Subject: Floor cleaner for our above-ground pools

Hello,

We make above-ground pools, ladders and pump sets. Our customers ask for a robotic cleaner that does the floor while they are away, and we want our own. It is a corded machine for the floor only, not the walls. We plan on 20,000 a year.

It will work in chlorinated water up to 35 °C and 2.5 m deep, on soft liner with folds up to 5 mm high. It should travel back and forth unattended for two hours and cross a 7 m pool in under a minute. Pools are round or oval, so the owner must be able to set straight or curved runs by hand. It has to hold back leaves and sand down to 0.2 mm, and carry 0.5 kg of wet dirt. Emptying and rinsing must need no tools.

The owner lowers it in by hand, and it must sink upright. Lifted out, it must drain by itself and keep the dirt in. Allow 135 N at the lifting point, for a machine still full of water. It must weigh under 5 kg without the cord and fit our locker: 500 long, 410 wide and 330 mm high, cord aside. It will lie in the sun between runs.

Our poolside supply gives 24 V DC and has the switch, the two-hour timer and the residual-current device. Please draw no more than 80 W in normal running. The floating cord ends in a round two-core lead, 8 mm across, 2 x 1.0 mm². Sealing is to IP68, and our line leak-tests sealed units at 1 bar. No finger may reach anything that spins fast.

We have injection and blow moulding, tube bending, sheet-metal work, welding and a toolroom. Our regular suppliers cover castings, turned parts, rubber, foam, textiles, extrusions, motors and electronics.

Regards,
Product manager, pool accessories

**Design reasoning**

**What moves it, and what it pushes against**

The cleaner has to suck up dirt and travel, on 80 W and under 5 kg. I first consider driven wheels or tracks beside a suction pump. In water the machine should weigh only 5 to 6 N, so that it sinks but treads lightly on the liner. Even at a friction of 0.5, wheels then pull about 3 N. More pull needs more weight, and the drive needs gearing and further sealed shafts. The pump's own jet needs no grip, so I let it push the machine on four free wheels.

I aim for 12 m³/h, or 3.3 kg/s. Through a 55 mm bore that is 1.4 m/s and 4.7 N. The finger guard narrows the outlet, and I estimate 5.5 N there, still to be tested.

To travel both ways I put a propeller on each end of one reversible motor, with a nozzle at each end of the machine. The outlet flap at the working end opens; low pressure inside shuts the other. The idle propeller still churns and takes about 0.085 N m, which at 2,800 rpm (293 rad/s) is 25 W. Two smaller motors would save that, but double the brushes, bearings and switching. By the estimate below, the 80 W covers the loss, so I keep one motor.

The torque is 0.065 N m for the working propeller, 0.085 for the idle one and 0.03 for the seals: 0.18 against a rated 0.2. The board limits current to 4.2 A, which gives 0.25 N m at the peak.

**Straight or curved**

A skewed axle would steer: 5 degrees over the 304 mm wheelbase gives a radius of 3.5 m. But on reversing, the machine would retrace the same arc. Instead each nozzle sits in a collar that the owner turns by hand, up to 90 degrees each way, so each direction has its own setting.

The outlet flap stops at 55 degrees and bends the jet by about 30. Of 5.5 N, 4.8 N (cos 30°) drives and 2.75 N (sin 30°) acts across. With the hinge at the bottom the jet goes up, presses the trailing wheels down, and the run is straight. At a quarter turn the 2.75 N acts sideways on the open flap, about 355 mm from the leading axle, and puts 2.75 x 355 / 304 = 3.2 N on the trailing tyres. They carry about 3 N and grip with less, so they slide and the machine curves. That is another reason to keep it light in water.

**Dirt below, pump above**

A bag behind the pump would send leaves through the propeller. So water enters through two 130 x 20 slots in the tray's floor, past rubber non-return flaps, and rises through a flat filter into the hood, where the pump hangs. The filter window is 352 x 136 mm, so the water passes at about 0.07 m/s. The mesh has 150 micron openings. The intake flaps sit 24 mm above the tray's underside, so settled dirt lies round them. A thin squeegee behind each intake ends 3 mm above the floor.

For draining, two rows of slots in the belly have their own rubber flaps, under roof-shaped screens of the same mesh. Silt slides off the steep sides.

The pump axis lies 138 mm above the floor, which puts the 80 mm collars 10 mm clear of the deck. Wheels of 120 mm stand outside the tray and make the width 366 mm. A small roller under each nose hangs 4.5 mm above the floor and meets a fold before the tray does.

**Sinking upright, lifting full**

Five closed-cell foam floats fill the hood's crown and flanks, and two stainless bars of about 130 g each lie on the tray's floor. Buoyancy above weight keeps it upright. Vents in the crown and deck let the air out.

The handle is glass-filled PBT, with its posts 108 mm apart. At 135 N, counted as a simple beam, 135 x 108 / 4 = 3,645 N mm over a section modulus of about 95 mm³ gives 38 MPa. The pull passes through the hood to two side latches, at most 68 N each, and so to the tray. Each latch bears 3.5 mm outboard of its pin, so the load pulls it shut. With both open, the hood lifts off and the filter lies free.

**Keeping 24 V dry**

Motor and board share a can of glass-filled PBT. Its thinnest wall is about 2 mm, so 1 bar gives 0.1 x 33 / 2 = 1.7 MPa. Each end cap has an O-ring and a bought 8 x 19 x 7 shaft seal, pushed in from the wet side so that water presses it onto its shoulder. The caps also carry the bars that guard the propellers' inlets.

The lead enters through a ribbed boot. A crimped ferrule bears in a clamp on the hood and takes the pull. Below it come an M16 gland and epoxy round the bared, soldered cores, so that water can't creep along them.

At rated load the motor takes 80 W and gives 59 W, which leaves 21 W of heat. Gap filler carries it to the can's wall, and the float above stands off 2.5 mm so that water washes the can. I estimate 1.3 W/K, or 16 K over the water. A thermistor stops the motor at 70 °C.

**Tools for 20,000 a year**

This volume carries injection moulds, and the hood needs bosses, saddles and hooks that a thermoformed shell can't give. Main walls are 2.5 mm with about 1 degree of draft. Hood, deck, latches and collars are ASA for the sun; the tray is black ABS. Wheels, filter frame and outlet flaps are PP, and tyres are TPE. Rubber flaps are pressed silicone, squeegees extruded TPE, meshes die-cut polyester. Axles, latch pins and ballast are cut from 316 bar. Motor, shaft seals, gland, the other pins and the screws are bought.

**Putting it together**

The pump is built and leak-tested first, then given its propellers and ducts. The hood takes handle, boot, clamp and crown floats, then the pump from below, the side floats and the collars. The tray takes flaps, squeegees, screens, ballast and rollers, then the deck, axles and wheels. Filter, hood and latches close it. For repair, the pump comes out downward after eight screws, once the collars and side floats are off and the lead is free.

**Check against the brief**

- Size: met, 446 x 366 x 293 mm to the top of the boot, against 500 x 410 x 330; outlet flaps that hang open add about 17 mm to the length.
- Mass: met by estimate, 4.1 kg against 5.
- Supply: 24 V is met, 80 W isn't shown. 0.18 of the rated 0.2 N m takes about 72 W, plus the board's small draw, with only 10% of torque in hand on estimated torques. The draw must be measured; if it is over, the propellers must take less torque.
- IP68, 2.5 m of water (0.25 bar) and 1 bar: to be tested. Two hours at 35 °C: about 51 °C at the motor's case by estimate; to be tested, with brush and seal wear.
- Leaves and sand of 0.2 mm: the mesh is fine enough; leakage round the filter's seat, and whether large leaves pass the 20 mm intakes, are to be tested.
- 0.5 kg of dirt, self-draining, keeping the dirt in when lifted and upright sinking: to be tested.
- 7 m in a minute: I expect 0.25 m/s, or 28 s; to be tested.
- Folds of 5 mm: not shown yet. This sum passes, but by under a tenth and on an estimated thrust; to be tested. With no dirt aboard, the trailing axle carries up to 3 + 3.2 = 6.2 N, and a 60 mm wheel radius needs 0.44 of that, 2.7 N, from 4.8 N. A squeegee folding at the same moment takes up to 1 N more. 0.5 kg of wet sand weighs about 3 N in water, and half of that on the trailing axle makes the need (6.2 + 1.5) x 0.44 + 1 = 4.4 N. The 0.4 N left is the thinnest margin, and it is why the outlet flaps open to 55 degrees. Stopped at 45, they would bend the jet by 40 degrees, and the need would be (7.1 + 1.5) x 0.44 + 1 = 4.8 N against 4.2 N of drive. The price is a side force of 2.75 N instead of 3.5 N, so the curves are wider. Before release the flaps must be seen to shut from 55 degrees when the pump reverses, and a fully loaded machine must cross a 5 mm fold. If it can't, it needs larger wheels.
- 135 N lift: the handle's bar holds by the sum above, 38 MPa against about 130 for PBT-GF30, or half that at 80 °C, if the mould keeps weld lines out of its middle; screws, hood and latches are to be tested. Full of water, the hood may rise an estimated 2.9 mm in its 3.3 mm recess. That leaves 0.4 mm; should it rise further, its tabs must be stiffened.
- Setting the run, emptying and rinsing without tools: met, as collars and latches work by hand and the filter lifts out. How tight the curve is: to be tested.
- Fingers: inlet gaps are at most 7.5 mm. Nozzle gaps stay under 10 mm, with the blades 57 mm behind. To be tested with the test finger.
- Sun and chlorine: to be tested.

There is no wall sensor. The board reverses on time, so the machine may push against the wall for a while before it turns back.

design.py (build123d, millimetres) builds the pieces and their assembly, and ends with product, the parts list, where each made piece names the folder of its shop programs. Its other words: bodies: what moves as one, the first standing still; joins: how the copies of a body hold; joints: a tree, each at 0 in the pose drawn; after: joints that move first; holds_by: the pair that keeps a setting, or hand, or load; flexible: thin and springy; stops: copies that meet at the end of a range; rolls: how it runs on the floor; cables: drawn only; order: each copy with the way it comes from, and how far; show: about six seconds of the product at work; comes_out: pulls right out; along: threaded on before the wire is fixed; in_place: wound, tied or threaded where it sits; limbs: a latch, tab or flap that bends as part of its piece; yearly: how many are made in a year; spec: the ratings, loads, sizes and flows of such a product; turn: leaves its place by turning; drives: what moves each axis; tools: tool points with their payload. Part 1 of 3:

FILE: design.py
"""Corded, jet-driven pool floor cleaner. X runs along the travel, the cable end is the front (-X), Z is up."""
from functools import cache
from math import atan2, cos, hypot, radians, sin, tan

from build123d import *


WALL = 2.5
SHUT_OFF = 5  # the lean of a step on which a mould's halves shut, in degrees
CORNER_R, ROOT_R = WALL / 2, 0.6  # inside corners between walls, and at the roots of ribs and in O-ring seats
ENDS = SIDES = (-1, 1)
UP = (Align.CENTER, Align.CENTER, Align.MIN)

# Running gear
WHEEL_D, WHEEL_W = 120, 32
AXLE_Z, AXLE_X, WHEEL_Y = WHEEL_D / 2, 152, 150  # WHEEL_Y: the wheel's inner face
AXLE_D, AXLE_L, AXLE_END = 7.94, 359, 0.5  # 5/16 in bar, and its chamfer
CLIP_DEPTH = 5.2  # the push-on cap bottoms on the axle's end, which leaves each wheel 0.8 of end float
CLIP_Y = AXLE_L / 2 - CLIP_DEPTH
RIM_R, RIM_IN, RIDGE_H, TYRE_STRETCH = 57.5, 55.3, 0.7, 0.3
WEB_Z, WEB_T, HUB_OUT, HUB_R, WHEEL_BORE = 20, 2.2, 2, 6.8, 8.2
WHEEL_RIBS, TREAD_BARS, TREAD_DEPTH = 10, 24, 0.7
WHEEL_VENTS, WHEEL_VENT_R, WHEEL_VENT_L, WHEEL_VENT_W = 5, 46, 12, 4  # slots in the web, which flood the room behind the disc
DISC_BACK, DISC_FACE, DISC_TOP, DISC_R, DISC_FLAT, DISC_HOLE = 27.4, 29.2, 31.2, 54.2, 47, 20
DISC_BEAD_Z, DISC_GATE_X = 25.5, 54.6  # the snap bead, and a flat on it in which the gate's vestige stays clear of the rim
BAR_W, BAR_T, BAR_EYE, SLIT_X, SLIT_L, SLIT_W = 23, 1.8, 30, 34, 24, 3
HUB_CAP_D = 27
HUB_CAP_GAP = 10  # between its four snap legs
PAD_Y, PAD_D, SPIGOT_D, SPACER_D = 120, 20, 14.4, 19
ROLLER_X, ROLLER_Z, ROLLER_D, ROLLER_W, ROLLER_PIN = 205, 15.5, 22, 8, (3, 20)
JAW_T, JAW_W, JAW_SLIT, JAW_ROOT = 1.5, 2.5, 1.2, 20.5  # the spring jaw that keeps each end of a roller's pin in its seat, and the height of its root
JAW_CATCH, JAW_GIVE = 0.4, 0.25  # how much narrower than the pin the seat's throat is, and how far the pin can push the jaws before it meets the solid wall
JAW_X, JAW_SPAN = (ROLLER_PIN[0] + JAW_T) / 2, ROLLER_PIN[1] + 0.6

# Tray and deck
TRAY_L, TRAY_W, TRAY_R = 446, 238, 38
BULGE_L, BULGE_W, BULGE_R, BULGE_BLEND = 160, 296, 18, 8
BELLY_Z, DECK_Z, BELLY_R, DECK_R, TRAY_DRAFT = 12, 88, 13, 11, 1.5
SEAM_Z, APRON_T = 76, 3.3  # where the deck meets the tray, and the hood's rim that lies in it
SCALLOPS, SCALLOP_PITCH, SCALLOP_R, SCALLOP_DEPTH, SCALLOP_TILT = 4, 29, 11, 4.5, 40
POCKET_L, POCKET_Y = 67, 117  # the latch's pocket
TOWERS = [(e * x, s * y) for x, y in ((197, 93), (58, 129)) for e in ENDS for s in SIDES]
TOWER_Z, TONGUE_H = 74, 1.8
MOUTH_L, MOUTH_W, MOUTH_R, TIE_W = 384, 164, 25, 14
DECK_VENT_Y, DECK_VENT_W = 133.5, 5.5
INTAKE_X, INTAKE_Z, INTAKE_L, INTAKE_W = 50, 36, 130, 20
DRAIN_X, DRAIN_SLOTS, DRAIN_PITCH, DRAIN_W = 118, 17, 7.5, 4.5
SCREEN_X, SCREEN_FOOT, SCREEN_RIDGE, SCREEN_H, SCREEN_L, SCREEN_T = 129, 17, 4.2, 24, 146, 2  # the roof-shaped screen over each drain, inside
SCREEN_SINK, SCREEN_SILL, SCREEN_SPAN, SCREEN_BAYS, SCREEN_MESH_L, SCREEN_MESH_R = 1, 4, 137, 3, 134, 3
SCREEN_EAVE, SCREEN_EAVE_Z = 7, 21  # the windows' upper edge, which ends in a land of 1.2
BALLAST_XS, BALLAST_W, BALLAST_T, BALLAST_L, BALLAST_SPAN, BALLAST_HOLE = (-98, 0), 15.875, 9.525, 111, 70, 6.8  # 5/8 x 3/8 in bar; the front one offsets the motor
VALVE_W, VALVE_L, VALVE_T, VALVE_HEEL, VALVE_SLOT, STUD_PITCH, STUD_D = 36, 138, 1.5, 5, 15.5, 50, 3.2
VALVE_X = INTAKE_X - 12.5  # the intake flap's row of studs
SQUEEGEE_X, SQUEEGEE_L, SQUEEGEE_T, SQUEEGEE_H, SQUEEGEE_LIP = 22, 170, 3, 9, 0.8  # each stops the dirt behind the intake that leads
FILTER_L, FILTER_W, FILTER_R, FILTER_H = 398, 176, 31, 8
WINDOW_L, WINDOW_W, WINDOW_R, MESH_LAP, MESH_T = 352, 136, 14, 7, 0.5
FLOOR_Z, SEAT_Z, HOOK_Z = BELLY_Z + WALL, DECK_Z - APRON_T, DECK_Z - WALL
FILTER_Z, SCREEN_Z = SEAT_Z - WALL, FLOOR_Z - SCREEN_SINK
SCREEN_SLANT = hypot(SCREEN_FOOT - SCREEN_RIDGE, SCREEN_H)
SCREEN_MESH_W, SCREEN_CORE_Z = SCREEN_SLANT - 0.6, SCREEN_Z + SCREEN_H - 11.5

# Latch
LATCH_L, LATCH_OUT, LATCH_IN, NOTCH_L, NOTCH_Y = 65.4, 148.5, 124, 30, 137.5
PIVOT_Y, PIVOT_Z, LATCH_PIN, LATCH_OPEN = 131, 25, (4, 67.5), 30  # the pocket's walls keep the pin in
LUG_X, LUG_Z, LUG_Y = 27, 19.5, 136
KEEPER_X, KEEPER_Y, KEEPER_Z, KEEPER_DEPTH = 19, 126.2, PIVOT_Z - LATCH_PIN[0] / 2, 13  # a screwed washer under each end of the pin
SHELF_Z, SHELF_Y, SHELF_L, CATCH_Y, CATCH_H = 84.2, 137, 58, 134.5, 1.1  # the catch lies outboard of the pin, so the load pulls the latch shut
FINGER_W, GUSSET_XS = 23, (8.5, 17, 22, 27.5)  # the room between the hood's prongs, and the gussets behind their skirt
LEG_Z, LEG_T, LEG_TOE, LEG_GAP, LEG_LEAD = 52, 2.4, 125, 0.2, 1.5  # the hood's leg in the latch's pocket
HOOD_KEY_X, HOOD_KEY_W = 4, 3.6
DETENT_ROOT, DETENT_TIP, DETENT_W, DETENT_SLIT, DETENT_FLEX = 22, 44, 8, 1.5, 3  # a spring finger in each cheek: heights over the pin, and degrees
DETENT_Y, DETENT_H, DETENT_RAMP, DETENT_GAP = 126.3, 0.85, 25, 0.12  # its bump, which snaps 0.65 deep behind a ridge of the pocket

# Hood: rows of height, half length, half width, corner radius
HOOD_L, HOOD_W, HOOD_R = 408, 184, 35
TAB_ROOT, TAB_TIP, TAB_Y = 82, 47, 122
HOOD_FOOT = [(87.5, 198, 86.5, 30), (89, 194, 82.5, 27), (92, 190, 79.5, 24), (96, 187, 78, 22), (100.5, 184.5, 77.5, 21), (105, 182, 75.5, 20)]
HOOD_FLANK = [HOOD_FOOT[-1], (160, 154.5, 42, 17)]
HOOD_CREASE = [HOOD_FLANK[-1], (162, 153.5, 39, 15)]
HOOD_CROWN = [HOOD_CREASE[-1], (166.5, 150.5, 38, 16), (171, 147, 36, 17), (176, 142.5, 32, 18), (180.5, 137, 26.5, 17), (184, 131, 21, 15), (186.5, 124, 14.5, 11), (187.5, 117, 8, 7)]
HOOD_BLEND = [(161.7, 153.7, 39.5, 15.3), (162.1, 153.5, 39.1, 15), (162.7, 153.1, 38.9, 15.1)]  # a radius of half the wall at the bottom of the crease
HOOD_TOP = HOOD_CROWN[-1][0]
PUMP_Z = 138
BOOT_X, BOOT_Z, BOOT_H, BOOT_R, BOOT_TIP, BOOT_RIBS, CABLE_D, LEAD_Z = -76, 198, 95, 12.5, 9, 6, 8, 338
BOOT_BOSS, BOOT_FLANGE = 17.5, 14.5
GRIP_Z, GRIP_Y = 172.5, 20  # the cable clamp's screws
FERRULE_Z, FERRULE_D, FERRULE_L = 190, 10.5, 10
HOOD_VENTS, HOOD_VENT_D = [(-56, 12), (27, 12), (45, 12)], 2.5  # let the air out of the crown, before, between and behind the saddles
FILTER_RIB_XS, FILTER_RIB_Y, FILTER_RIB_L = (55, 135), 50, 11
HANDLE_X, HANDLE_L, HANDLE_W, HANDLE_H, HANDLE_T, HANDLE_SPAN, HANDLE_POST = 11, 121, 14, 19.5, 7.5, 108, 8.5
BOSS_Z, BOSS_Y, BOSS_D, SADDLE_X, DUCT_EAR_X = 129, 42, 7.2, 30, 110
DUCT_EAR_Y = BOSS_Y + 5
FLOAT_L, FLOAT_INNER_L, FLOAT_Z, FLOAT_STEP, FLOAT_TOP = 364, 242, 91, 123, 138
FLOAT_X, FLOAT_Y, FLOAT_SEAT = 70, 54, 114
CROWN_Z, CROWN_W, DUCT_ARCH, MIDDLE_FLOAT, FRONT_FLOAT, REAR_FLOAT = 131, 95, 30.8, (-26, 26), (-121, -97), (69, 121)  # the floats over the pump, from and to
COOLING_GAP, CAGE_CROWN_Z = 2.5, 156
PILOT, CLEAR, SMALL_BOSS, SMALL_PILOT, SMALL_CLEAR = 2.7, 3.9, 6, 2.3, 3.3  # for 3.5 and 2.9 thread-forming screws

# Nozzles
NOZZLE_X, COLLAR_R, COLLAR_IN, FLUTES, COLLAR_TURN = 184, 40, 35.5, 16, 90
DUCT_X, SOCKET_X, SOCKET_L, BORE_R, SOCKET_R, DUCT_R, DUCT_WALL = 91, 124, 12, 27.5, 31.05, 33.5, 3
COLLAR_L, SKIRT_Z, SKIRT_IN = NOZZLE_X - SOCKET_X, 3, COLLAR_R - 1.85
# The open flap leans over three quarters of the jet and bends it about 30 degrees: up with the collar at 0, aside with the collar turned.
FLAP_SEAT, FLAP_T, FLAP_R, FLAP_W, FLAP_OPEN = COLLAR_L - 6.5, 2.5, 34.5, 60, 55
GUARD_R, GUARD_T, GUARD_H = 17, 1.6, 6  # no gap is over 10, and the blades are over 55 behind it
HINGE_DROP, HINGE_OUT, KNUCKLE_L, FLAP_NOTCH, FLAP_PIN = 27.5, 4, 24, 6.5, (3, 35)  # one tall knuckle is both hinge and stop
KNUCKLE_TOP = FLAP_SEAT + HINGE_OUT + 5.5  # overlaps the open flap by 1
HUB_Z, HUB_BORE, HUB_WALL, HUB_PLAY, VANES = 9, 9.6, 1.6, 0.2, 4  # the collar's screw well, and the duct's vanes that carry its boss
STOP_H, STOP_RIB, STOP_ANGLE = 5, 1.6, 3  # the collar's rib runs in the gap of the socket's rim
CUP_R, CUP_T, CUP_NECK, CUP_SQUEEZE = 41.2, 1.5, 6, 0.4  # the nozzle seal

# Motor unit
CAN_L, CAN_R, CAN_END_R, CAN_SEAL_R, SPIGOT_R, SPIGOT_L, SPIGOT_PLAY, CAP_T, BOLT_R = 116, 33, 35, 32.65, 30.65, 7, 0.3, 3, 38.5
STATOR_R, STATOR_FROM, STATOR_TO, YOKE_T, ARMATURE_R, COMMUTATOR_R = 30, -24, 52, 3, 20.3, 10
MOTOR_BOSS_D, MOTOR_BOSS_L, WAVE_H, RING_ROOM, KEY = 26, 6, 1.6, 3.2, 26.5  # KEY: the can's square corners
SHAFT_D, SHAFT_L, SHOULDER_X, SEAT_D, SEAT_L, SEAT_FLAT, THREAD_D, WASHER_T = 8, 246, 93, 6, 20.5, 2, 4, 1.6
SEAL_D, SEAL_W, SEAL_Z, NOSE_L, NOSE_R = 19, 7, 4.3, 12, 13.5  # shaft seal 8 x 19 x 7
WELL_W, WELL_FROM, WELL_TO, WELL_L, CORES_Y = 23, 11, 24, 29.5, 19
GLAND_D, GLAND_PITCH, GLAND_THREAD, GLAND_S, GLAND_H, GLAND_HEX, GLAND_BORE, GLAND_Y, GLAND_BOSS = 16, 1.5, 7, 19, 23, 5.5, 10.8, 28.5, 21  # cable gland M16 x 1.5
WELL_Z = -BOOT_X - CAN_L / 2
CAGE_BARS, CAGE_IN, CAGE_OUT, CAGE_W, CAGE_TIP, CAGE_POSTS = 18, 28.5, 33, 3.2, 3.5, (20, 160)  # the inlet guard: no gap is over 7.5
CAGE_L = DUCT_X - CAN_L / 2
CAGE_CORE_Z = CAGE_L - 13.5  # its posts are cored from behind up to here
# Right-handed; about 12 m3/h and 5.5 N of thrust. The working propeller takes 0.065 N m, the one behind the shut flap 0.085 and the seals 0.03.
PROP_X, PROP_D, PROP_L, PROP_HUB, PROP_LAND, PROP_PITCH, BLADES, BLADE_T = SHOULDER_X + WASHER_T, 52, 20, 12, 5, 58, 3, 2.6
BLADE_SWEEP = 45  # each blade lies within this angle of its middle
BOARD_D, BOARD_T, BOARD_EYE, BOARD_POST, BOARD_PASS = 59, 1.6, 14, 7.5, 7
BOARD_HOLES = [(-22.5, 6), (22.5, 6), (20, -13)]
PLUG_H, PLUG_PITCH = 16.5, 3.96  # JST VH
PLUGS = [(-13, 15, PLUG_PITCH), (13, 15, 2 * PLUG_PITCH)]  # place, and span of the two pins: the supply's has two ways, the motor's three with the middle one empty, so neither mates with the other's header
BOARD_X = BOARD_POST - CAN_L / 2
TAGS = [(16.5, -150), (22, -120)]  # the motor's solder tags: radius and angle
CLAMP_W, CORE_WIRE, BEND = 12, 1.8, 6


def outline(plane, *points):
    """A closed outline on a plane; a point's third number rounds that corner."""
    with BuildSketch(plane) as sketch:
        with BuildLine():
            Polyline(*[point[:2] for point in points], close=True)
        make_face()
        for u, v, radius in [point for point in points if len(point) == 3]:
            fillet(sketch.vertices().sort_by_distance((u, v, 0))[0], radius)
    return sketch.sketch


def turned(*points):
    """A solid of revolution about Z, from (radius, height) points."""
    with BuildPart() as part:
        revolve(outline(Plane.XZ, *points), Axis.Z)
    return part.part


def sector(angle, *points):
    """Part of a solid of revolution about Z, centred on +X."""
    with BuildPart() as part:
        revolve(outline(Plane.XZ.rotated((0, 0, -angle / 2)), *points), Axis.Z, angle)
    return part.part


def block(length, width, base, top, draft=1.0, radius=0.0):
    """A block that has its size at base and narrows toward top."""
    lean = abs(top - base) * tan(radians(draft))
    with BuildPart() as part:
        for z, less in ((base, 0), (top, lean)):
            with BuildSketch(Plane.XY.offset(z)):
                if radius:
                    RectangleRounded(length - 2 * less, width - 2 * less, radius - less)
                else:
                    Rectangle(length - 2 * less, width - 2 * less)
        loft(ruled=True)
    return part.part


def post(d, tip, root, draft=0.6):
    """A round post or hole that has its diameter at tip and widens toward root."""
    return turned((0, tip), (d / 2, tip), (d / 2 + abs(root - tip) * tan(radians(draft)), root), (0, root))


def domed(shape, radius):
    """The shape with the edges of its top face rounded."""
    with BuildPart() as part:
        add(shape)
        fillet(part.faces().sort_by(Axis.Z)[-1].edges(), radius)
    return part.part


def upright(edges, least):
    """The edges that rise by more than least."""
    return [edge for edge in edges if edge.bounding_box().size.Z > least]


def pilot(d, mouth, floor):
    """A cored hole for a thread-forming screw, d across at half its depth."""
    return post(d - abs(floor - mouth) * tan(radians(0.6)), floor, mouth, 0.6)


def keyhole(plane, d, length, drop, catch, slit=0):
    """A seat for a pin along the plane's normal, entered from below through a narrower throat; a slit above it lets it spring open."""
    throat = (d - catch) / 2
    with BuildPart() as part:
        with BuildSketch(plane):
            Circle(d / 2)
            Polygon((throat, 0), (-throat, 0), (-throat, -d / 2), (-d / 2 - 0.2, -drop), (d / 2 + 0.2, -drop), (throat, -d / 2), align=None)
            if slit:
                Trapezoid(1.6, slit, 89, align=(Align.CENTER, Align.MIN))
        extrude(amount=length / 2, both=True)
    return part.part


# ---------------------------------------------------------------- tray and deck

def body_plan(inset, z, pockets=False):
    with BuildSketch(Plane.XY.offset(z)) as plan:
        RectangleRounded(TRAY_L - 2 * inset, TRAY_W - 2 * inset, TRAY_R - inset)
        RectangleRounded(BULGE_L - 2 * inset, BULGE_W - 2 * inset, BULGE_R - inset)
        fillet([v for v in plan.vertices() if abs(abs(v.Y) - TRAY_W / 2 + inset) < 0.01 and abs(v.X) < BULGE_L], BULGE_BLEND + inset)
        if pockets:
            with Locations(*[(0, s * (POCKET_Y + 25)) for s in SIDES]):
                RectangleRounded(POCKET_L + 2 * inset, 50 + 2 * inset, CORNER_R + inset, mode=Mode.SUBTRACT)
    return plan.sketch


@cache
def tray_body(inset):
    """The tray's outer form, or what lies an inset inside it."""
    edge_x = TRAY_L / 2 - (SEAM_Z - BELLY_Z) * tan(radians(TRAY_DRAFT)) - BELLY_R
    reach, tilt = BELLY_R - SCALLOP_DEPTH + SCALLOP_R, radians(SCALLOP_TILT)
    with BuildPart() as body:
        extrude(body_plan(inset, SEAM_Z), SEAM_Z - BELLY_Z - inset, dir=(0, 0, -1), taper=TRAY_DRAFT)
        fillet(body.faces().sort_by(Axis.Z)[0].edges(), BELLY_R - inset)
        with Locations(*[(0, s * (POCKET_Y + 25)) for s in SIDES]):
            add(block(POCKET_L + 2 * inset, 50 + 2 * inset, SEAM_Z, 0, -1, CORNER_R + inset), mode=Mode.SUBTRACT)
        if inset:
            fillet([edge for edge in body.edges(Select.NEW) if edge.center().Z < SEAM_Z - 1], CORNER_R)
        for e in ENDS:
            with Locations((e * (edge_x + reach * sin(tilt)), 0, BELLY_Z + BELLY_R - reach * cos(tilt))):
                with GridLocations(0, SCALLOP_PITCH, 1, SCALLOPS):
                    Cylinder(SCALLOP_R + inset, 50, rotation=(0, e * (90 - SCALLOP_TILT), 0), mode=Mode.SUBTRACT)
            if inset == WALL:
                fillet(body.edges(Select.NEW), CORNER_R)
        with Locations(*[(e * INTAKE_X, 0) for e in ENDS]):  # intake funnels
            add(domed(block(VALVE_W + 2 * inset, VALVE_L + 2 + 2 * inset, BELLY_Z - 1, INTAKE_Z - WALL + inset, 2, 4 + inset), CORNER_R + inset / 2), mode=Mode.SUBTRACT)
        if inset:
            fillet(body.edges(Select.NEW), CORNER_R)
        with Locations(*TOWERS):  # screw wells
            add(domed(post(9 + 2 * inset, TOWER_Z - WALL + inset, BELLY_Z - 1, 1), 1 + inset / 2), mode=Mode.SUBTRACT)
        if inset:
            fillet(body.edges(Select.NEW), CORNER_R)
        with Locations(*[(e * ROLLER_X, 0) for e in ENDS]):  # roller housings
            size = ROLLER_D + 3 + 2 * inset, ROLLER_W + 1.6 + 2 * inset, BELLY_Z - 1, ROLLER_Z + ROLLER_D / 2 + 1.5 + inset
            add(block(*size) if inset else domed(block(*size, 1, 1.5), ROOT_R), mode=Mode.SUBTRACT)
            if inset == WALL:
                fillet(body.edges(Select.NEW), ROOT_R)
            if inset:
                add(block(ROLLER_PIN[0] + 2 * inset, JAW_SPAN + 2 * inset, BELLY_Z - 1, ROLLER_Z + 1.5 + inset), mode=Mode.SUBTRACT)
        if inset:
            with GridLocations(2 * (ROLLER_X - JAW_X), 0, 2, 1):
                add(jaw_pocket(JAW_SPAN, inset), mode=Mode.SUBTRACT)
    return body.part


def jaw_pocket(width, grow=0):
    """The blind pocket round a spring jaw of this width, grown."""
    return block(JAW_T + 2 * (JAW_SLIT + grow), width + 2 * (JAW_SLIT + grow), BELLY_Z - 1, JAW_ROOT + grow, 0.5)


def roller_seat():
    """The room for a roller's pin, X outward. The pin bears in the housing's solid walls; beyond them, slits free the seat's inner side as a spring jaw."""
    low, r, drop = BELLY_Z - 1, ROLLER_PIN[0] / 2, ROLLER_Z - BELLY_Z + 0.1
    back, lean = -r - JAW_T, (JAW_ROOT - low) * tan(radians(0.5))
    jaw = [(back, low), (0, low), (0, ROLLER_Z), (-r, ROLLER_Z), (lean / 2 - r, JAW_ROOT, ROOT_R), (0, JAW_ROOT), (0, JAW_ROOT + 1),
           (2 * back, JAW_ROOT + 1), (2 * back, JAW_ROOT), (back - lean, JAW_ROOT, ROOT_R)]
    with BuildPart() as slits:
        with Locations((-JAW_X, 0)):
            add(jaw_pocket(JAW_W))
        extrude(outline(Plane.XZ, *jaw), JAW_W / 2, both=True, mode=Mode.SUBTRACT)
    with BuildPart() as seat:
        add(keyhole(Plane((0, 0, ROLLER_Z), (1, 0, 0), (0, -1, 0)), ROLLER_PIN[0], JAW_SPAN, drop, JAW_CATCH))
        add(keyhole(Plane((-JAW_GIVE, 0, ROLLER_Z), (1, 0, 0), (0, -1, 0)), ROLLER_PIN[0], JAW_SPAN - 2 * JAW_W, drop, 0))
        with GridLocations(0, JAW_SPAN - JAW_W, 1, 2):
            add(slits.part)
    return seat.part


def latch_lug():
    """One of the ribs in the latch's pocket, on the +Y side: its foot stops the open latch, its top the shut one."""
    with BuildPart() as lug:
        for z, grow, root, edge in ((LUG_Z, 0, POCKET_Y - 2, LUG_Y), (SEAM_Z, 0.5, POCKET_Y - 1, LATCH_OUT - WALL - 0.03)):
            with BuildSketch(Plane.XY.offset(z)):
                with Locations((0, root)):
                    Rectangle(WALL + 2 * grow, edge - root, align=(Align.CENTER, Align.MIN))
        loft(ruled=True)
        add(keyhole(Plane((0, PIVOT_Y, PIVOT_Z), (0, 1, 0), (1, 0, 0)), LATCH_PIN[0], 10, PIVOT_Z - LUG_Z + 0.1, 0.6, 12), mode=Mode.SUBTRACT)
    return lug.part


def latch_keeper():
    """The boss for a washer that closes the pin's seat from below, with its rib."""
    with BuildPart() as keeper:
        with Locations((0, POCKET_Y + 2.5)):
            add(block(1.6, 8, KEEPER_Z, SEAM_Z, -0.5))
        with Locations((0, KEEPER_Y)):
            add(post(BOSS_D, KEEPER_Z, SEAM_Z))
            fillet(upright(keeper.edges(Select.NEW), 40), ROOT_R)
            add(pilot(PILOT, KEEPER_Z, KEEPER_Z + KEEPER_DEPTH), mode=Mode.SUBTRACT)
            add(post(4.4, KEEPER_Z + KEEPER_DEPTH + 1.5, SEAM_Z, 0.7), mode=Mode.SUBTRACT)
        with Locations((0, PIVOT_Y, PIVOT_Z)):
            Box(2 * BOSS_D, LATCH_PIN[0] + 0.1, LATCH_PIN[0] + 0.1, mode=Mode.SUBTRACT)
    return keeper.part


def detent_ramp(plane, foot, crest, y):
    """A bump between two ramps, seen from above: it stands from x = foot to x = crest."""
    run = abs(crest - foot) / tan(radians(DETENT_RAMP))
    return outline(plane, (foot, y - 0.25 - run), (crest, y - 0.25), (crest, y + 0.25), (foot, y + 0.25 + run))


def detent_ridge(end):
    """On the side wall of the +Y pocket."""
    with BuildPart() as ridge:
        for z, lean in ((SEAM_Z - 16, 0.16), (SEAM_Z, 0)):
            crest = LATCH_L / 2 + DETENT_GAP + lean
            with BuildSketch(Plane.XY.offset(z)):
                add(detent_ramp(Plane.XY, end * (crest + 1.2), end * crest, DETENT_Y + 2.1))
        loft(ruled=True)
    return ridge.part


def on_axle(end, side, y, turn=0):
    """Z points outward along an axle."""
    return Location(Plane((end * AXLE_X, side * y, AXLE_Z), (end, 0, 0), (0, side, 0))) * Rotation(0, 0, turn)


def on_side(side, x, y, z):
    """Y points outward."""
    return Location((x, side * y, z), (0, 0, 90 - 90 * side))


KEEPERS = [(e * KEEPER_X, s * KEEPER_Y) for s in SIDES for e in ENDS]
SCREEN_POSTS = [(e * SCREEN_X, s * SCREEN_SPAN / 2) for e in ENDS for s in SIDES]
BALLAST_POSTS = [(x, s * BALLAST_SPAN / 2) for x in BALLAST_XS for s in SIDES]


@cache
def make_tray():
    with BuildPart() as tray:
        add(tray_body(0))
        add(tray_body(WALL), mode=Mode.SUBTRACT)
        extrude(body_plan(1.35, SEAM_Z, True) - body_plan(WALL, SEAM_Z, True), TONGUE_H, dir=(0, 0, 1))  # locates the deck
        with Locations(*[Location((e * LUG_X, 0, 0), (0, 0, turn)) for e in ENDS for turn in (0, 180)]):
            add(latch_lug())
        fillet(upright(tray.edges(Select.NEW), 40), ROOT_R)
        with Locations(*[on_side(s, e * KEEPER_X, 0, 0) for e in ENDS for s in SIDES]):
            add(latch_keeper())
        fillet(upright(tray.edges(Select.NEW), 40), ROOT_R)
        with PolarLocations(0, 2):
            add([detent_ridge(e) for e in ENDS])
        with Locations(*[(-HOOD_KEY_X, s * (POCKET_Y + 2)) for s in SIDES]):  # a hood that is put on end for end stands on these, and can't be latched
            add(block(2, 7, SEAM_Z - 20, SEAM_Z, -0.5))
        fillet(upright(tray.edges(Select.NEW), 10), ROOT_R)
        with Locations(*[on_axle(e, s, PAD_Y) for e in ENDS for s in SIDES]):  # axle pads
            add(turned((0, -2.6), (PAD_D / 2 + 0.1, -2.6), (PAD_D / 2, 0), (SPIGOT_D / 2, 0), (SPIGOT_D / 2, 2.4), (SPIGOT_D / 2 - 0.6, 3), (0, 3)))
            add(turned((0, -6), (4.05, -6), (4.1, 2.4), (4.6, 3), (0, 3)), mode=Mode.SUBTRACT)
        with Locations(*[(x, y, TOWER_Z) for x, y in TOWERS]):
            Cylinder(CLEAR / 2, 8, mode=Mode.SUBTRACT)
        with GridLocations(2 * SCREEN_X, 0, 2, 1):  # a groove takes each drain screen's sill, so that the tray drains to 1 mm
            add(block(2 * (SCREEN_FOOT + SCREEN_SILL) + 0.6, SCREEN_L + 2 * SCREEN_T + 1.6, SCREEN_Z, FLOOR_Z + 1, -2)
                - block(2 * SCREEN_FOOT - 3, SCREEN_L - 0.6, SCREEN_Z, FLOOR_Z + 1, 2), mode=Mode.SUBTRACT)
        for places, top, root in ((SCREEN_POSTS, SCREEN_Z + SCREEN_H, ROOT_R), (BALLAST_POSTS, FLOOR_Z + BALLAST_T, 0.2)):
            with Locations(*places):
                add(post(SMALL_BOSS, top, FLOOR_Z - 1))
                fillet(tray.edges(Select.NEW), root)
                add(pilot(SMALL_PILOT, top, top - 9.8), mode=Mode.SUBTRACT)
        with Locations(*SCREEN_POSTS):  # cored from below
            add(post(3, SCREEN_CORE_Z, BELLY_Z - 1), mode=Mode.SUBTRACT)
        for e in ENDS:  # the underside
            for x, z in ((VALVE_X, INTAKE_Z), (DRAIN_X, BELLY_Z)):
                with Locations((e * x, 0, z)), GridLocations(0, STUD_PITCH, 1, 3):
                    Cylinder(STUD_D / 2, 8, mode=Mode.SUBTRACT)
            with Locations((e * (VALVE_X + VALVE_SLOT), 0, INTAKE_Z)):
                Box(INTAKE_W, INTAKE_L, 8, mode=Mode.SUBTRACT)
            with Locations((e * (DRAIN_X + VALVE_SLOT), 0, BELLY_Z)), GridLocations(0, DRAIN_PITCH, 1, DRAIN_SLOTS):
                Box(INTAKE_W, DRAIN_W, 8, mode=Mode.SUBTRACT)
            with Locations((e * SQUEEGEE_X, 0, BELLY_Z)):
                Box(SQUEEGEE_T, SQUEEGEE_L + 0.4, 8, mode=Mode.SUBTRACT)
            with Locations(Location((e * ROLLER_X, 0, 0), (0, 0, 90 - 90 * e))):
                add(roller_seat(), mode=Mode.SUBTRACT)
    return tray.part


def apron_plan(grow, z):
    with BuildSketch(Plane.XY.offset(z)) as plan:
        RectangleRounded(HOOD_L + 2 * grow, HOOD_W + 2 * grow, HOOD_R + grow)
        root, tip = TAB_ROOT + grow * 0.4, TAB_TIP + grow * 0.4
        half = [(root, HOOD_W / 2 + grow), (tip, TAB_Y + grow), (-tip, TAB_Y + grow), (-root, HOOD_W / 2 + grow)]
        Polygon(*half, *[(-x, -y) for x, y in half], align=None)
        fillet([v for v in plan.vertices() if abs(v.X) < 2 * TAB_ROOT - TAB_TIP], 10)
    return plan.sketch


@cache
def deck_body(inset):
    with BuildPart() as body:
        extrude(body_plan(inset, SEAM_Z), DECK_Z - SEAM_Z - inset)
        fillet(body.faces().sort_by(Axis.Z)[-1].edges(), DECK_R - inset)
        with Locations(*[(0, s * (POCKET_Y + 25)) for s in SIDES]):
            add(block(POCKET_L + 2 * inset, 50 + 2 * inset, SEAM_Z, DECK_Z + 1, -1, CORNER_R + inset), mode=Mode.SUBTRACT)
        extrude(apron_plan(0.5 + inset, SEAT_Z - inset), 10, mode=Mode.SUBTRACT)
        add(block(FILTER_L + 1 + 2 * inset, FILTER_W + 1 + 2 * inset, FILTER_Z - inset, DECK_Z, -2, FILTER_R + inset), mode=Mode.SUBTRACT)
    return body.part


def deck_vents():
    """Slots behind the latches' cheeks, up to the deck's ceiling: the air leaves by them as it sinks, and the last water as it is tipped."""
    with BuildPart() as vents:
        with GridLocations(POCKET_L + WALL, 2 * DECK_VENT_Y, 2, 2):
            add(block(2 * WALL + 1, DECK_VENT_W, SEAM_Z - 1, DECK_Z - WALL, SHUT_OFF))
    return vents.part


@cache
def make_deck():
    with BuildPart() as deck:
        add(deck_body(0))
        add(deck_body(WALL), mode=Mode.SUBTRACT)
        extrude(body_plan(1.15, SEAM_Z, True) - body_plan(4, SEAM_Z, True), TONGUE_H + 0.2, dir=(0, 0, 1), mode=Mode.SUBTRACT)
        with GridLocations((MOUTH_L + TIE_W) / 2, 0, 2, 1):  # two openings without a lip, and a tie from latch to latch
            add(block((MOUTH_L - TIE_W) / 2, MOUTH_W, SEAM_Z, DECK_Z, 0, MOUTH_R), mode=Mode.SUBTRACT)
        add(deck_vents(), mode=Mode.SUBTRACT)
        with Locations(*TOWERS):
            add(post(BOSS_D, TOWER_Z, DECK_Z - WALL + 1))
            add(pilot(PILOT, TOWER_Z, DECK_Z - WALL + 0.3), mode=Mode.SUBTRACT)
    return deck.part


def latch_body(inset, length):
    """Origin on the pin, Y outward."""
    top, low, lean = DECK_Z - PIVOT_Z - inset, BELLY_Z - PIVOT_Z + inset, (DECK_Z - BELLY_Z) * tan(radians(TRAY_DRAFT))
    back, face = LATCH_IN - PIVOT_Y, LATCH_OUT - PIVOT_Y - inset
    with BuildPart() as body:
        with BuildSketch(Plane.YZ) as side:
            Polygon((back, low), (face - lean, low + 0.4), (face + 0.3, top - 0.3), (back, top), align=None)
            fillet(side.vertices().sort_by(Axis.X)[-2:], DECK_R - inset)
        extrude(amount=length, both=True)
        with Locations(Rotation(-90, 0, 0)):
            add(block(length, 200, back, face + 2, 0.5), mode=Mode.INTERSECT)
        if inset:  # where the cheeks meet the face
            fillet([edge for edge in body.edges(Select.NEW) if edge.center().Y > back + 1], 1)
    return body.part


def finger_notch():
    back, deep = LATCH_IN - PIVOT_Y - 1, NOTCH_Y - PIVOT_Y
    with BuildPart() as notch:
        with BuildSketch(Plane.XY.offset(HOOK_Z - PIVOT_Z - 8)) as plan:
            Polygon((-NOTCH_L / 2 - 3, back), (NOTCH_L / 2 + 3, back), (NOTCH_L / 2, deep), (-NOTCH_L / 2, deep), align=None)
            fillet(plan.vertices().sort_by(Axis.Y)[-2:], 3)
        extrude(amount=13)
    return notch.part


def keeper_notches():
    """The washers and their screws pass here, through the latch's foot."""
    with BuildPart() as notches:
        with Locations(*[Location((e * KEEPER_X, 0, BELLY_Z - PIVOT_Z + 1.5), (-90, 0, 0)) for e in ENDS]):
            add(block(12.6, 6, KEEPER_Y + 6.3 - PIVOT_Y, LATCH_IN - PIVOT_Y - 1, -SHUT_OFF))
    return notches.part


def detent_slit(end):
    """Frees the spring finger at the back of a cheek."""
    back, top = LATCH_IN - PIVOT_Y, DETENT_TIP + DETENT_SLIT
    front = back + DETENT_W
    with BuildPart() as slit:
        extrude(outline(Plane.YZ.offset(end * (LATCH_L / 2 - 1.5)), (back - 1, DETENT_TIP), (front, DETENT_TIP), (front, DETENT_ROOT), (front + DETENT_SLIT, DETENT_ROOT),
                        (front + DETENT_SLIT, top), (back - 1, top)), 2.5, both=True)
    return slit.part


@cache
def make_latch():
    """A stiff channel: its cheeks run from the pin up to the hook."""
    with BuildPart() as latch:
        add(latch_body(0, LATCH_L))
        add(latch_body(WALL, LATCH_L - 2 * WALL), mode=Mode.SUBTRACT)
        for e in ENDS:
            add(detent_slit(e), mode=Mode.SUBTRACT)
            extrude(detent_ramp(Plane.XY.offset(DETENT_TIP - 3), e * (LATCH_L / 2 - 0.05), e * (LATCH_L / 2 + DETENT_H), DETENT_Y - PIVOT_Y), 3, dir=(0, 0, 1))
        add(finger_notch(), mode=Mode.SUBTRACT)
        add(keeper_notches(), mode=Mode.SUBTRACT)
        Cylinder(LATCH_PIN[0] / 2 + 0.12, 2 * LATCH_L, rotation=(0, 90, 0), mode=Mode.SUBTRACT)
    return latch.part


def make_latch_pin():
    return make_pin(*LATCH_PIN)


@cache
def make_ballast():
    with BuildPart() as ballast:
        with BuildSketch():
            Rectangle(BALLAST_W, BALLAST_L)
            with GridLocations(0, BALLAST_SPAN, 1, 2):
                Circle(BALLAST_HOLE / 2, mode=Mode.SUBTRACT)
        extrude(amount=BALLAST_T)
    return ballast.part


@cache
def make_valve_flap():
    """Intake and drain flap; it lies on its seat at z = 0."""
    with BuildPart() as flap:
        with BuildSketch():
            with Locations((VALVE_W / 2 - VALVE_HEEL, 0)):
                RectangleRounded(VALVE_W, VALVE_L, 3)
        extrude(amount=VALVE_T)
        with GridLocations(0, STUD_PITCH, 1, 3):
            add(turned((0, 0), (STUD_D / 2, 0), (STUD_D / 2, -WALL), (STUD_D / 2 + 0.6, -WALL), (0.9, -WALL - 3.5), (0, -WALL - 3.5)))
    return flap.part


def squeegee_section():
    """A thin lip of soft TPE (40 Shore A), which folds over a 5 mm step at under 1 N."""
    neck, lip = SQUEEGEE_T / 2, SQUEEGEE_LIP / 2
    half = [(lip, -SQUEEGEE_H), (lip, -1), (neck + 0.6, 0), (neck, 0), (neck, WALL), (5, WALL), (5, WALL + 2)]
    return half + [(-x, z) for x, z in reversed(half)]


@cache
def make_squeegee():
    with BuildPart() as squeegee:
        extrude(outline(Plane.XZ, *squeegee_section()), SQUEEGEE_L / 2, both=True)
    return squeegee.part


def mesh(length, width, radius):  # woven polyester with openings of 150 microns, drawn as a plain sheet
    with BuildPart() as sheet:
        with BuildSketch():
            RectangleRounded(length, width, radius)
        extrude(amount=MESH_T)
    return sheet.part


@cache
def make_drain_mesh():
    return mesh(SCREEN_MESH_W, SCREEN_MESH_L, SCREEN_MESH_R)


def on_roof(end):
    """On the inside of one slope of the drain frame, Z inward."""
    run = SCREEN_FOOT - SCREEN_RIDGE
    return Location(Plane((end * (SCREEN_FOOT - run / 2), 0, SCREEN_H / 2), (-end * run, 0, SCREEN_H), (-end * SCREEN_H, 0, -run)))


def roof(grow):
    """The room under the drain frame, grown."""
    side, length = grow * SCREEN_SLANT / SCREEN_H, SCREEN_L + 2 * grow
    ridge = SCREEN_RIDGE + side - grow * (SCREEN_FOOT - SCREEN_RIDGE) / SCREEN_H
    with BuildPart() as room:
        for z, half, less in ((0, SCREEN_FOOT + side, 0), (SCREEN_H + grow, ridge, 0.6)):
            with BuildSketch(Plane.XY.offset(z)):
                Rectangle(2 * half, length - less)
        loft(ruled=True)
    return room.part


@cache
def make_drain_frame():
    """A steep roof over the drain, with mesh on both slopes from the floor up: silt slides off it, and it stands above the leaves."""
    pitch = (SCREEN_MESH_L - 5) / SCREEN_BAYS
    with BuildPart() as frame:
        add(roof(SCREEN_T))
        with BuildPart(mode=Mode.SUBTRACT):
            with GridLocations(0, pitch, 1, SCREEN_BAYS):
                add(block(3 * SCREEN_FOOT, pitch - 3, SCREEN_T, SCREEN_H + 5, -1))
            add(block(2 * SCREEN_EAVE, SCREEN_L, SCREEN_EAVE_Z, SCREEN_H + 5), mode=Mode.SUBTRACT)
        add(block(2 * (SCREEN_FOOT + SCREEN_SILL), SCREEN_L + 2 * SCREEN_T + 1, 0, SCREEN_T, 2))
        add(roof(0), mode=Mode.SUBTRACT)
        with Locations((0, 0, SCREEN_H)), GridLocations(0, SCREEN_SPAN, 1, 2):
            Cylinder(SMALL_CLEAR / 2, 8, mode=Mode.SUBTRACT)
    return frame.part


@cache
def make_filter_mesh():
    return mesh(WINDOW_L + 2 * MESH_LAP, WINDOW_W + 2 * MESH_LAP, WINDOW_R + MESH_LAP)


@cache
def make_filter_frame():
    with BuildPart() as frame:
        add(block(FILTER_L, FILTER_W, 0, WALL, 2, FILTER_R))
        add(block(WINDOW_L + 2 * WALL, WINDOW_W + 2 * WALL, 1, FILTER_H, 2, WINDOW_R + WALL))
        add(block(WINDOW_L, WINDOW_W, 0, FILTER_H, -2, WINDOW_R), mode=Mode.SUBTRACT)
        with GridLocations(WINDOW_L / 6, 0, 5, 1):
            add(block(WALL, WINDOW_W + 2, 0, FILTER_H - 1, 2))
        add(block(WINDOW_L + 2, WALL, 0, FILTER_H - 1, 2))
        add(make_filter_mesh(), mode=Mode.SUBTRACT)
    return frame.part


# ---------------------------------------------------------------- running gear

@cache
def make_wheel():
    mid, web = WHEEL_W / 2, WEB_Z + WEB_T
    with BuildPart() as wheel:
        with PolarLocations((HUB_R + RIM_IN) / 2, WHEEL_RIBS):
            add(block(RIM_IN - HUB_R + 1.5, 1.7, WEB_Z, 2, 0.6))
        revolve(outline(Plane.XZ, (HUB_R, 0), (HUB_R, 2.5), (13, 3), (24, 11), (RIM_R, WEB_Z - 3), (RIM_R, 0)), Axis.Z, mode=Mode.SUBTRACT)
        revolve(outline(Plane.XZ, (WHEEL_BORE / 2, 10), (WHEEL_BORE / 2 + 0.13, 0.6 - HUB_OUT), (WHEEL_BORE / 2 + 0.7, -HUB_OUT), (HUB_R, -HUB_OUT), (HUB_R + 0.3, WEB_Z),
                        (RIM_IN - 0.1, WEB_Z), (RIM_IN + 0.25, 0), (RIM_R - 0.2, 0), (RIM_R, mid - 2), (RIM_R + RIDGE_H, mid - 1), (RIM_R + RIDGE_H, mid + 1), (RIM_R, mid + 2),
                        (RIM_R - 0.2, WHEEL_W), (RIM_IN + 0.5, WHEEL_W), (RIM_IN + 0.1, WHEEL_W - 1), (RIM_IN, DISC_BEAD_Z + 0.5), (RIM_IN + 0.5, DISC_BEAD_Z + 0.35),
                        (RIM_IN + 0.5, DISC_BEAD_Z - 0.4), (RIM_IN, DISC_BEAD_Z - 1.6), (RIM_IN - 0.1, web), (WHEEL_BORE / 2 + 0.13, web)), Axis.Z)
        with BuildSketch(Plane.XY.offset(WEB_Z)):
            with PolarLocations(WHEEL_VENT_R, WHEEL_VENTS, start_angle=180 / WHEEL_RIBS):
                SlotOverall(WHEEL_VENT_L, WHEEL_VENT_W)
        extrude(amount=WEB_T, mode=Mode.SUBTRACT)
    return wheel.part


@cache
def make_tyre():
    mid, r, bore = WHEEL_W / 2, WHEEL_D / 2, RIM_R - TYRE_STRETCH
    half = [(bore + RIDGE_H, 1), (bore, 2), (bore - 0.2, mid - 0.3), (r - 1.4, mid - 0.3), (r - 0.4, mid - 2.5), (r, 1)]
    with BuildPart() as tyre:
        revolve(outline(Plane.XZ, *[(x, mid + z) for x, z in half], *[(x, mid - z) for x, z in reversed(half)]), Axis.Z)
        for s in SIDES:
            with PolarLocations(r + 1.8 - TREAD_DEPTH, TREAD_BARS, start_angle=(s + 1) * 90 / TREAD_BARS):
                add(block(3.6, 2, mid + s * 2, mid + s * mid, -1.5), mode=Mode.SUBTRACT)
    return tyre.part


@cache
def make_wheel_disc():
    web, skirt = WEB_Z + WEB_T, RIM_IN - 0.1
    with BuildPart() as disc:
        revolve(outline(Plane.XZ, (DISC_HOLE / 2, DISC_BACK), (skirt - 2.2, DISC_BACK, 1), (skirt - 2, web), (skirt - 0.4, web), (skirt, DISC_BEAD_Z - 1.4),
                        (skirt + 0.5, DISC_BEAD_Z - 0.3), (skirt + 0.5, DISC_BEAD_Z + 0.3), (skirt, DISC_BEAD_Z + 0.45), (DISC_R + 0.1, DISC_BACK), (DISC_R, DISC_TOP),
                        (DISC_R - 1.5, DISC_TOP), (DISC_FLAT, DISC_FACE), (DISC_HOLE / 2 + 0.4, DISC_FACE), (DISC_HOLE / 2, DISC_FACE - 0.4)), Axis.Z)
        flat = [(-DISC_GATE_X, DISC_BEAD_Z), (0.1 - DISC_GATE_X, DISC_BACK), (-RIM_R, DISC_BACK), (-RIM_R, web), (0.1 - DISC_GATE_X, web)]
        extrude(outline(Plane.XZ, *flat), DISC_R, both=True, mode=Mode.SUBTRACT)
        with Locations((DISC_R, 0, DISC_FACE)):
            Box(30, BAR_W + 0.3, 5, align=(Align.CENTER, Align.CENTER, Align.MIN), mode=Mode.SUBTRACT)
        with BuildSketch(Plane.XY.offset(DISC_FACE)):  # keys the bar
            with Locations((SLIT_X, 0)):
                SlotOverall(SLIT_L - 0.2, SLIT_W - 0.2)
        extrude(amount=BAR_T)
    return disc.part


@cache
def make_wheel_bar():
    with BuildPart() as bar:
        with BuildSketch():
            Rectangle(DISC_R, BAR_W, align=(Align.MIN, Align.CENTER))
            Circle(DISC_R - 0.2, mode=Mode.INTERSECT)
            Circle(BAR_EYE / 2)
            Circle(DISC_HOLE / 2 + 0.5, mode=Mode.SUBTRACT)
            with Locations((SLIT_X, 0)):
                SlotOverall(SLIT_L, SLIT_W, mode=Mode.SUBTRACT)
        extrude(amount=BAR_T)
    return bar.part


def hub_cap_gap():
    """One of the two crossed slots that part the cap's skirt into legs."""
    return block(HUB_CAP_GAP, 4 * HUB_CAP_D, 0, -HUB_CAP_GAP, -1)


@cache
def make_hub_cap():
    r, grip = DISC_HOLE / 2 - 0.1, DISC_BACK - DISC_FACE - BAR_T
    with BuildPart() as cap:
        revolve(outline(Plane.XZ, (0, 0.4), (r - 1.4, 0.2), (r - 1.3, grip - 2.2), (r - 0.2, grip - 2.2), (r + 0.5, grip - 0.5), (r + 0.5, grip - 0.05), (r, grip - 0.05), (r, 0),
                        (HUB_CAP_D / 2, 0), (HUB_CAP_D / 2, 0.8), (HUB_CAP_D / 2 - 1.5, 1.7), (0, 2.1)), Axis.Z)
        with PolarLocations(0, 2, angular_range=180):
            add(hub_cap_gap(), mode=Mode.SUBTRACT)
    return cap.part


@cache
def make_spacer():
    length, r = WHEEL_Y - HUB_OUT - 0.3 - PAD_Y, SPIGOT_D / 2 + 0.1
    with BuildPart() as spacer:
        revolve(outline(Plane.XZ, (r + 0.4, 0), (SPACER_D / 2, 0), (SPACER_D / 2 - 0.3, length - 1), (SPACER_D / 2 - 1.3, length), (4.1, length),
                        (4.1, length - 2), (4.6, length - WALL), (r - 0.25, length - WALL), (r, 0.4)), Axis.Z)
    return spacer.part


@cache
def make_axle():
    with BuildPart() as axle:
        Cylinder(AXLE_D / 2, AXLE_L)
        chamfer(axle.edges().filter_by(GeomType.CIRCLE), AXLE_END)
    return axle.part


@cache
def make_roller():
    r, w, bore = ROLLER_D / 2, ROLLER_W / 2, ROLLER_PIN[0] / 2 + 0.12
    half = [(r, 0), (r - 0.2, w - 1), (r - 1, w), (r - 2.1, w), (r - 2.3, 1.1), (3.7, 1.1), (3.5, w), (bore + 0.05, w), (bore, 0)]
    with BuildPart() as roller:
        revolve(outline(Plane.XZ, *half, *[(x, -z) for x, z in reversed(half[1:-1])]), Axis.Z)
    return roller.part


# ---------------------------------------------------------------- hood

@cache
def hood_body(inset):
    """The hood above its apron, or the room an inset inside it."""
    upper = (HOOD_CREASE, HOOD_CROWN) if inset else ([HOOD_CREASE[0], HOOD_BLEND[0]], HOOD_BLEND, [HOOD_BLEND[-1], *HOOD_CROWN[1:]])
    rows = HOOD_FOOT + [row for band in (HOOD_FLANK, *upper) for row in band[1:]]

    def section(row):
        k = rows.index(row)
        leans = [atan2(b[0] - a[0], a[2] - b[2]) for a, b in zip(rows[max(k - 1, 0):k + 1], rows[max(k - 1, 0) + 1:k + 2])]
        lean = 0 if k == len(rows) - 1 else sum(leans) / len(leans)
        side = inset * sin(lean)
        with BuildSketch(Plane.XY.offset(row[0] - inset * cos(lean))) as sketch:
            RectangleRounded(2 * (row[1] - side), 2 * (row[2] - side), row[3] - side)
        return sketch.sketch

    with BuildPart() as body:
        for band in (HOOD_FOOT, HOOD_FLANK, *upper):
            loft([section(row) for row in band])
        if inset:
            extrude(section(rows[0]), 8, dir=(0, 0, -1))
        with Locations((BOOT_X, 0)):
            r, top = BOOT_BOSS - inset, BOOT_Z - inset
            add(turned((0, 172), (r + 3 - inset, 172), (r + 3 - inset, 182.5 - inset), (r + 0.3, HOOD_TOP + 1 - inset), (r, top - 2), (r - 2 + inset * 0.7, top), (0, top)))
    return body.part


def on_pump(end, x, turn=0):
    """Z points outward along the pump's axis, Y up."""
    return Location(Plane((end * x, 0, PUMP_Z), (0, end, 0), (end, 0, 0))) * Rotation(0, 0, turn)


def nozzle_hole():
    return post(2 * COLLAR_R + 1.6, SKIRT_Z - 1, 2 * COLLAR_L, 0)


BOSSES = [(e * x, s * BOSS_Y) for x in (SADDLE_X, DUCT_EAR_X) for e in ENDS for s in SIDES]
FLOAT_POSTS = [(e * FLOAT_X, s * FLOAT_Y) for e in ENDS for s in SIDES]
GRIP_POSTS = [(BOOT_X, s * GRIP_Y) for s in SIDES]
HANDLE_POSTS = [(HANDLE_X + e * HANDLE_SPAN / 2, 0) for e in ENDS]

def latch_shelf():
    """What the +Y latch hooks on: two ribbed prongs on a skirt, with room for a finger between them.
    Their inner ribs run down as a leg that bears on the pocket's wall, so that the tab neither tips nor draws in when the robot hangs by its handle."""
    under, low, width, back = SHELF_Z - WALL, SEAM_Z + 0.5, (SHELF_L - FINGER_W) / 2, POCKET_Y + LEG_GAP
    tip, gusset = [(SHELF_Y - 1, under), (SHELF_Y - 1.2, under - 1)], TAB_Y - WALL / 2 - back
    prong = [(TAB_Y - 1, under), (SHELF_Y, under), (SHELF_Y, SHELF_Z - 0.3), (CATCH_Y + 0.5, SHELF_Z + CATCH_H), (CATCH_Y - 0.5, SHELF_Z + CATCH_H), (CATCH_Y - 2, SHELF_Z), (TAB_Y - 1, SHELF_Z)]
    with BuildPart() as shelf:
        with Locations((0, TAB_Y - WALL / 2)):
            add(block(SHELF_L, WALL, under, SEAT_Z + 1, 0))
            add(block(SHELF_L, WALL, under, low))
            add(block(FINGER_W + LEG_T, WALL - 0.2, low, LEG_Z, 0.5))  # the leg's web
        for e in ENDS:
            extrude(outline(Plane.YZ.offset(e * (SHELF_L - width) / 2), *prong), width / 2, both=True)
            with BuildPart():
                with Locations((e * (SHELF_L / 2 - 1), TAB_Y)):
                    add(block(2, 40, under, low))
                extrude(outline(Plane.YZ, (TAB_Y - 1, under), *tip, (TAB_Y + 1, low), (TAB_Y - 1, low)), SHELF_L, both=True, mode=Mode.INTERSECT)
            with BuildPart():
                with Locations((e * (FINGER_W + LEG_T) / 2, back + 20)):
                    add(block(LEG_T, 40, under, LEG_Z, 0.5))
                extrude(outline(Plane.YZ, (back, under), *tip, (LEG_TOE, LEG_Z), (back + LEG_LEAD, LEG_Z), (back, LEG_Z + 2 * LEG_LEAD)), SHELF_L, both=True, mode=Mode.INTERSECT)
            with Locations((e * (FINGER_W + LEG_T) / 2, back + gusset / 2)):
                add(block(LEG_T, gusset, under, SEAT_Z + 1, 0))
            with Locations(*[(e * x, back + gusset / 2) for x in GUSSET_XS]):
                add(block(2, gusset, SEAT_Z, low))
    return shelf.part


def saddles():
    """Two ribs across the hood, in which the motor can lies."""
    with BuildPart() as ribs:
        with Locations(*[(e * SADDLE_X, 0) for e in ENDS]):
            add(block(1.3, 2 * (BOSS_Y + 1), BOSS_Z, HOOD_TOP, -0.5))
        add(arch(CAN_R), mode=Mode.SUBTRACT)
        add(block(CAN_L, 2 * KEY + 1.4, PUMP_Z, PUMP_Z + KEY + 0.1), mode=Mode.SUBTRACT)  # takes the can's corners
    return ribs.part


@cache
def make_hood():
    # places, diameter, lower end, pilot and its length, cored up to the wall
    bosses = [(BOSSES, BOSS_D, BOSS_Z, PILOT - 0.1, 30), (FLOAT_POSTS, BOSS_D, FLOAT_SEAT, PILOT, 25), (GRIP_POSTS, SMALL_BOSS, GRIP_Z, SMALL_PILOT, 12)]
    with BuildPart() as room:
        add(hood_body(WALL))
        add(saddles(), mode=Mode.SUBTRACT)
        fillet([edge for edge in room.edges(Select.NEW) if edge.center().Z > HOOD_CROWN[0][0]], ROOT_R)
        with BuildPart(mode=Mode.SUBTRACT) as posts:
            for places, d, z, hole, length in bosses:
                with Locations(*places):
                    add(post(d, z, HOOD_TOP))
            add(saddles())
            fillet(upright(posts.edges(Select.NEW), 20), 1)
        fillet([edge for edge in room.edges(Select.NEW) if abs(edge.center().X) > 2 * SADDLE_X], ROOT_R)
        with BuildPart(mode=Mode.SUBTRACT):
            with Locations(*[(e * x, s * HOOD_FOOT[0][2]) for x in FILTER_RIB_XS for e in ENDS for s in SIDES]):  # these ribs hold the filter down
                add(block(1.3, 2 * FILTER_RIB_L - 2, SEAT_Z, FLOAT_SEAT, -0.5))
            with GridLocations(2 * HOOD_FOOT[0][1], 2 * FILTER_RIB_Y, 2, 2):
                add(block(2 * FILTER_RIB_L + 2, 1.3, SEAT_Z, FLOAT_SEAT, -0.5))
        with BuildPart():
            for places, d, z, hole, length in bosses:
                with Locations(*places):
                    add(pilot(hole, z, z + length))
            add(hood_body(WALL), mode=Mode.INTERSECT)
    with BuildPart() as hood:
        add(hood_body(0))
        extrude(apron_plan(0, SEAT_Z), APRON_T)
        add(room.part, mode=Mode.SUBTRACT)
        with PolarLocations(0, 2):
            add(latch_shelf())
        with Locations(*[(-HOOD_KEY_X, s * (TAB_Y - WALL / 2)) for s in SIDES]):  # slots in the legs, which pass the tray's ribs one way round only
            add(block(HOOD_KEY_W, 2 * WALL, SEAM_Z + 0.5, LEG_Z - 1, -3), mode=Mode.SUBTRACT)
        with Locations(*[(x, y, HOOD_TOP) for x, y in HOOD_VENTS]):
            Cylinder(HOOD_VENT_D / 2, 10, mode=Mode.SUBTRACT)
        with Locations(*[on_pump(e, SOCKET_X) for e in ENDS]):
            add(nozzle_hole(), mode=Mode.SUBTRACT)
        with Locations((BOOT_X, 0, BOOT_Z)):
            Cylinder(BOOT_R, 8, mode=Mode.SUBTRACT)
        with Locations(*[(x, y, HOOD_TOP) for x, y in HANDLE_POSTS]):
            Cylinder(CLEAR / 2, 8, mode=Mode.SUBTRACT)
    return hood.part


def arch(radius, reach=NOZZLE_X):
    """The room that the pump takes under a saddle or a float, open downward."""
    with BuildPart() as room:
        with BuildSketch(Plane.YZ):
            with Locations((0, PUMP_Z)):
                Circle(radius)
            Polygon((-radius, PUMP_Z), (-radius - 1, BOSS_Z - 1), (radius + 1, BOSS_Z - 1), (radius, PUMP_Z), align=None)
        extrude(amount=reach, both=True)
    return room.part


@cache
def make_handle():
    """A bar with three webs: a snatch of 270 N at its middle gives 80 MPa."""
    low = HANDLE_H - HANDLE_T
    with BuildPart() as handle:
        add(block(HANDLE_L, HANDLE_W, low, HANDLE_H, 2, 3))
        fillet(handle.faces().sort_by(Axis.Z)[-1].edges(), 1.5)
        with GridLocations(0, 5, 1, 2):
            add(block(HANDLE_SPAN - HANDLE_POST - 1, 2.4, low, HANDLE_H - 3, 1, 1), mode=Mode.SUBTRACT)
        with GridLocations(HANDLE_L - 5.4, HANDLE_W - 5.4, 2, 2):
            add(post(2, HANDLE_H - 2.5, low), mode=Mode.SUBTRACT)
        with GridLocations(HANDLE_SPAN, 0, 2, 1):
            add(post(HANDLE_POST, 0, low + 1))
            add(pilot(PILOT, 0, HANDLE_H - 3), mode=Mode.SUBTRACT)
    return handle.part


@cache
def make_boot():
    first, last, under = 26, 81, -WALL - 3
    pitch = (last - first) / BOOT_RIBS
    crest = lambda z: BOOT_R + (BOOT_TIP - BOOT_R) * z / BOOT_H
    ribs = []
    for k in range(BOOT_RIBS):
        z = first + k * pitch
        ribs += [(crest(z), z), (crest(z) - 0.5, z + 1.5), (crest(z) - 2.4, z + 2.8), (crest(z) - 2.6, z + pitch - 4), (crest(z) - 0.8, z + pitch - 2.4)]
    with BuildPart() as boot:
        revolve(outline(Plane.XZ, (CABLE_D / 2, first - 2), (crest(first) - 2.4, first - 2),
                        (BOOT_R - 2.2, under), (BOOT_FLANGE, under), (BOOT_FLANGE, -WALL), (BOOT_R, -WALL), (BOOT_R, 0), *ribs, (crest(last), last),
                        (BOOT_TIP, BOOT_H - 1), (BOOT_TIP - 1, BOOT_H), (CABLE_D / 2, BOOT_H)), Axis.Z)
    return boot.part


@cache
def make_cable_clamp():
    """Presses the boot's flange into the hood. The ferrule that is crimped on the lead bears in its dome, so that a pull on the cord goes to the hood, past the gland."""
    top, dome, r = BOOT_Z - WALL - 3 - GRIP_Z, FERRULE_Z + FERRULE_L - GRIP_Z, FERRULE_D / 2 + 0.4
    with BuildPart() as clamp:
        with BuildSketch(Plane.XY.offset(-WALL)):
            SlotCenterToCenter(2 * GRIP_Y, 9, rotation=90)
            Circle(13, mode=Mode.SUBTRACT)
            with GridLocations(0, 2 * GRIP_Y, 1, 2):
                Circle(SMALL_CLEAR / 2, mode=Mode.SUBTRACT)
        extrude(amount=WALL)
        revolve(outline(Plane.XZ, (12.1, -WALL), (14.3, -WALL), (14, top), (r + 2.5, top), (r + 2.2, dome + WALL), (CABLE_D / 2 + 0.2, dome + WALL),
                        (CABLE_D / 2 + 0.2, dome), (r, dome), (r + 0.2, top - 1.2), (r + 1, top - 2), (11.8, top - 2)), Axis.Z)
    return clamp.part


@cache
def make_float():
    """Origin under the row of its screws, Y outward."""
    (z0, _, y0, _), (z1, _, y1, _) = HOOD_FLANK
    flank = lambda z: (y0 + (y1 - y0) * (z - z0) / (z1 - z0) - WALL, z)  # a little into the hood's flank, which squeezes it
    outer = [(42, FLOAT_Z), (75, FLOAT_Z), (74.3, 101), flank(106), flank(FLOAT_TOP), (48.5, FLOAT_TOP), (48, FLOAT_STEP), (43, FLOAT_STEP)]
    inner = [(35, FLOAT_Z), (45, FLOAT_Z), (45, FLOAT_STEP), (36, FLOAT_STEP)]
    with BuildPart() as float_:
        for section, length, end_lean in ((outer, FLOAT_L, 25), (inner, FLOAT_INNER_L, 1)):
            with BuildPart():
                extrude(outline(Plane.YZ, *[(y - FLOAT_Y, z - FLOAT_Z) for y, z in section]), length / 2, both=True)
                with Locations((0, -FLOAT_Y)):  # its ends follow the hood's corners
                    add(block(length, 160, 0, 50, end_lean, 32), mode=Mode.INTERSECT)
        add(Location((0, -FLOAT_Y, -FLOAT_Z)) * hood_body(WALL - 0.6), mode=Mode.INTERSECT)
        with GridLocations(2 * FLOAT_X, 0, 2, 1):
            add(post(12, FLOAT_SEAT - FLOAT_Z, 0, 2), mode=Mode.SUBTRACT)
            add(post(BOSS_D + 0.3, FLOAT_SEAT - FLOAT_Z, 50, 1), mode=Mode.SUBTRACT)
            add(block(16, 60, FLOAT_STEP - FLOAT_Z, 50, -2), mode=Mode.SUBTRACT)
    return float_.part


def crown_float(span, room):
    """Fills the hood's crown over the pump, which shuts it in. With the side floats and the ballast,
    these leave the robot 5 to 6 N heavy in water and put its buoyancy above its weight, so that it sinks upright."""
    with BuildPart() as float_:
        with Locations((sum(span) / 2, 0)):
            add(block(span[1] - span[0], CROWN_W, CROWN_Z, HOOD_TOP))
        add(hood_body(WALL), mode=Mode.INTERSECT)
        add(room, mode=Mode.SUBTRACT)
        with GridLocations(2 * DUCT_EAR_X, 2 * (BOSS_Y + 6), 2, 2):  # notches, which the ducts' bosses locate
            add(block(BOSS_D + 0.4, BOSS_D + 12.4, CROWN_Z, HOOD_TOP, -1), mode=Mode.SUBTRACT)
    return float_.part


def cooling_arch():
    """The middle float stands off the can on three ribs, so that water washes the motor all round."""
    with BuildPart() as room:
        add(arch(CAN_R + COOLING_GAP))
        with GridLocations(0, 20, 1, 3):
            add(block(SOCKET_X, 9, HOOD_TOP, PUMP_Z, SHUT_OFF), mode=Mode.SUBTRACT)
        add(arch(CAN_R))
    return room.part
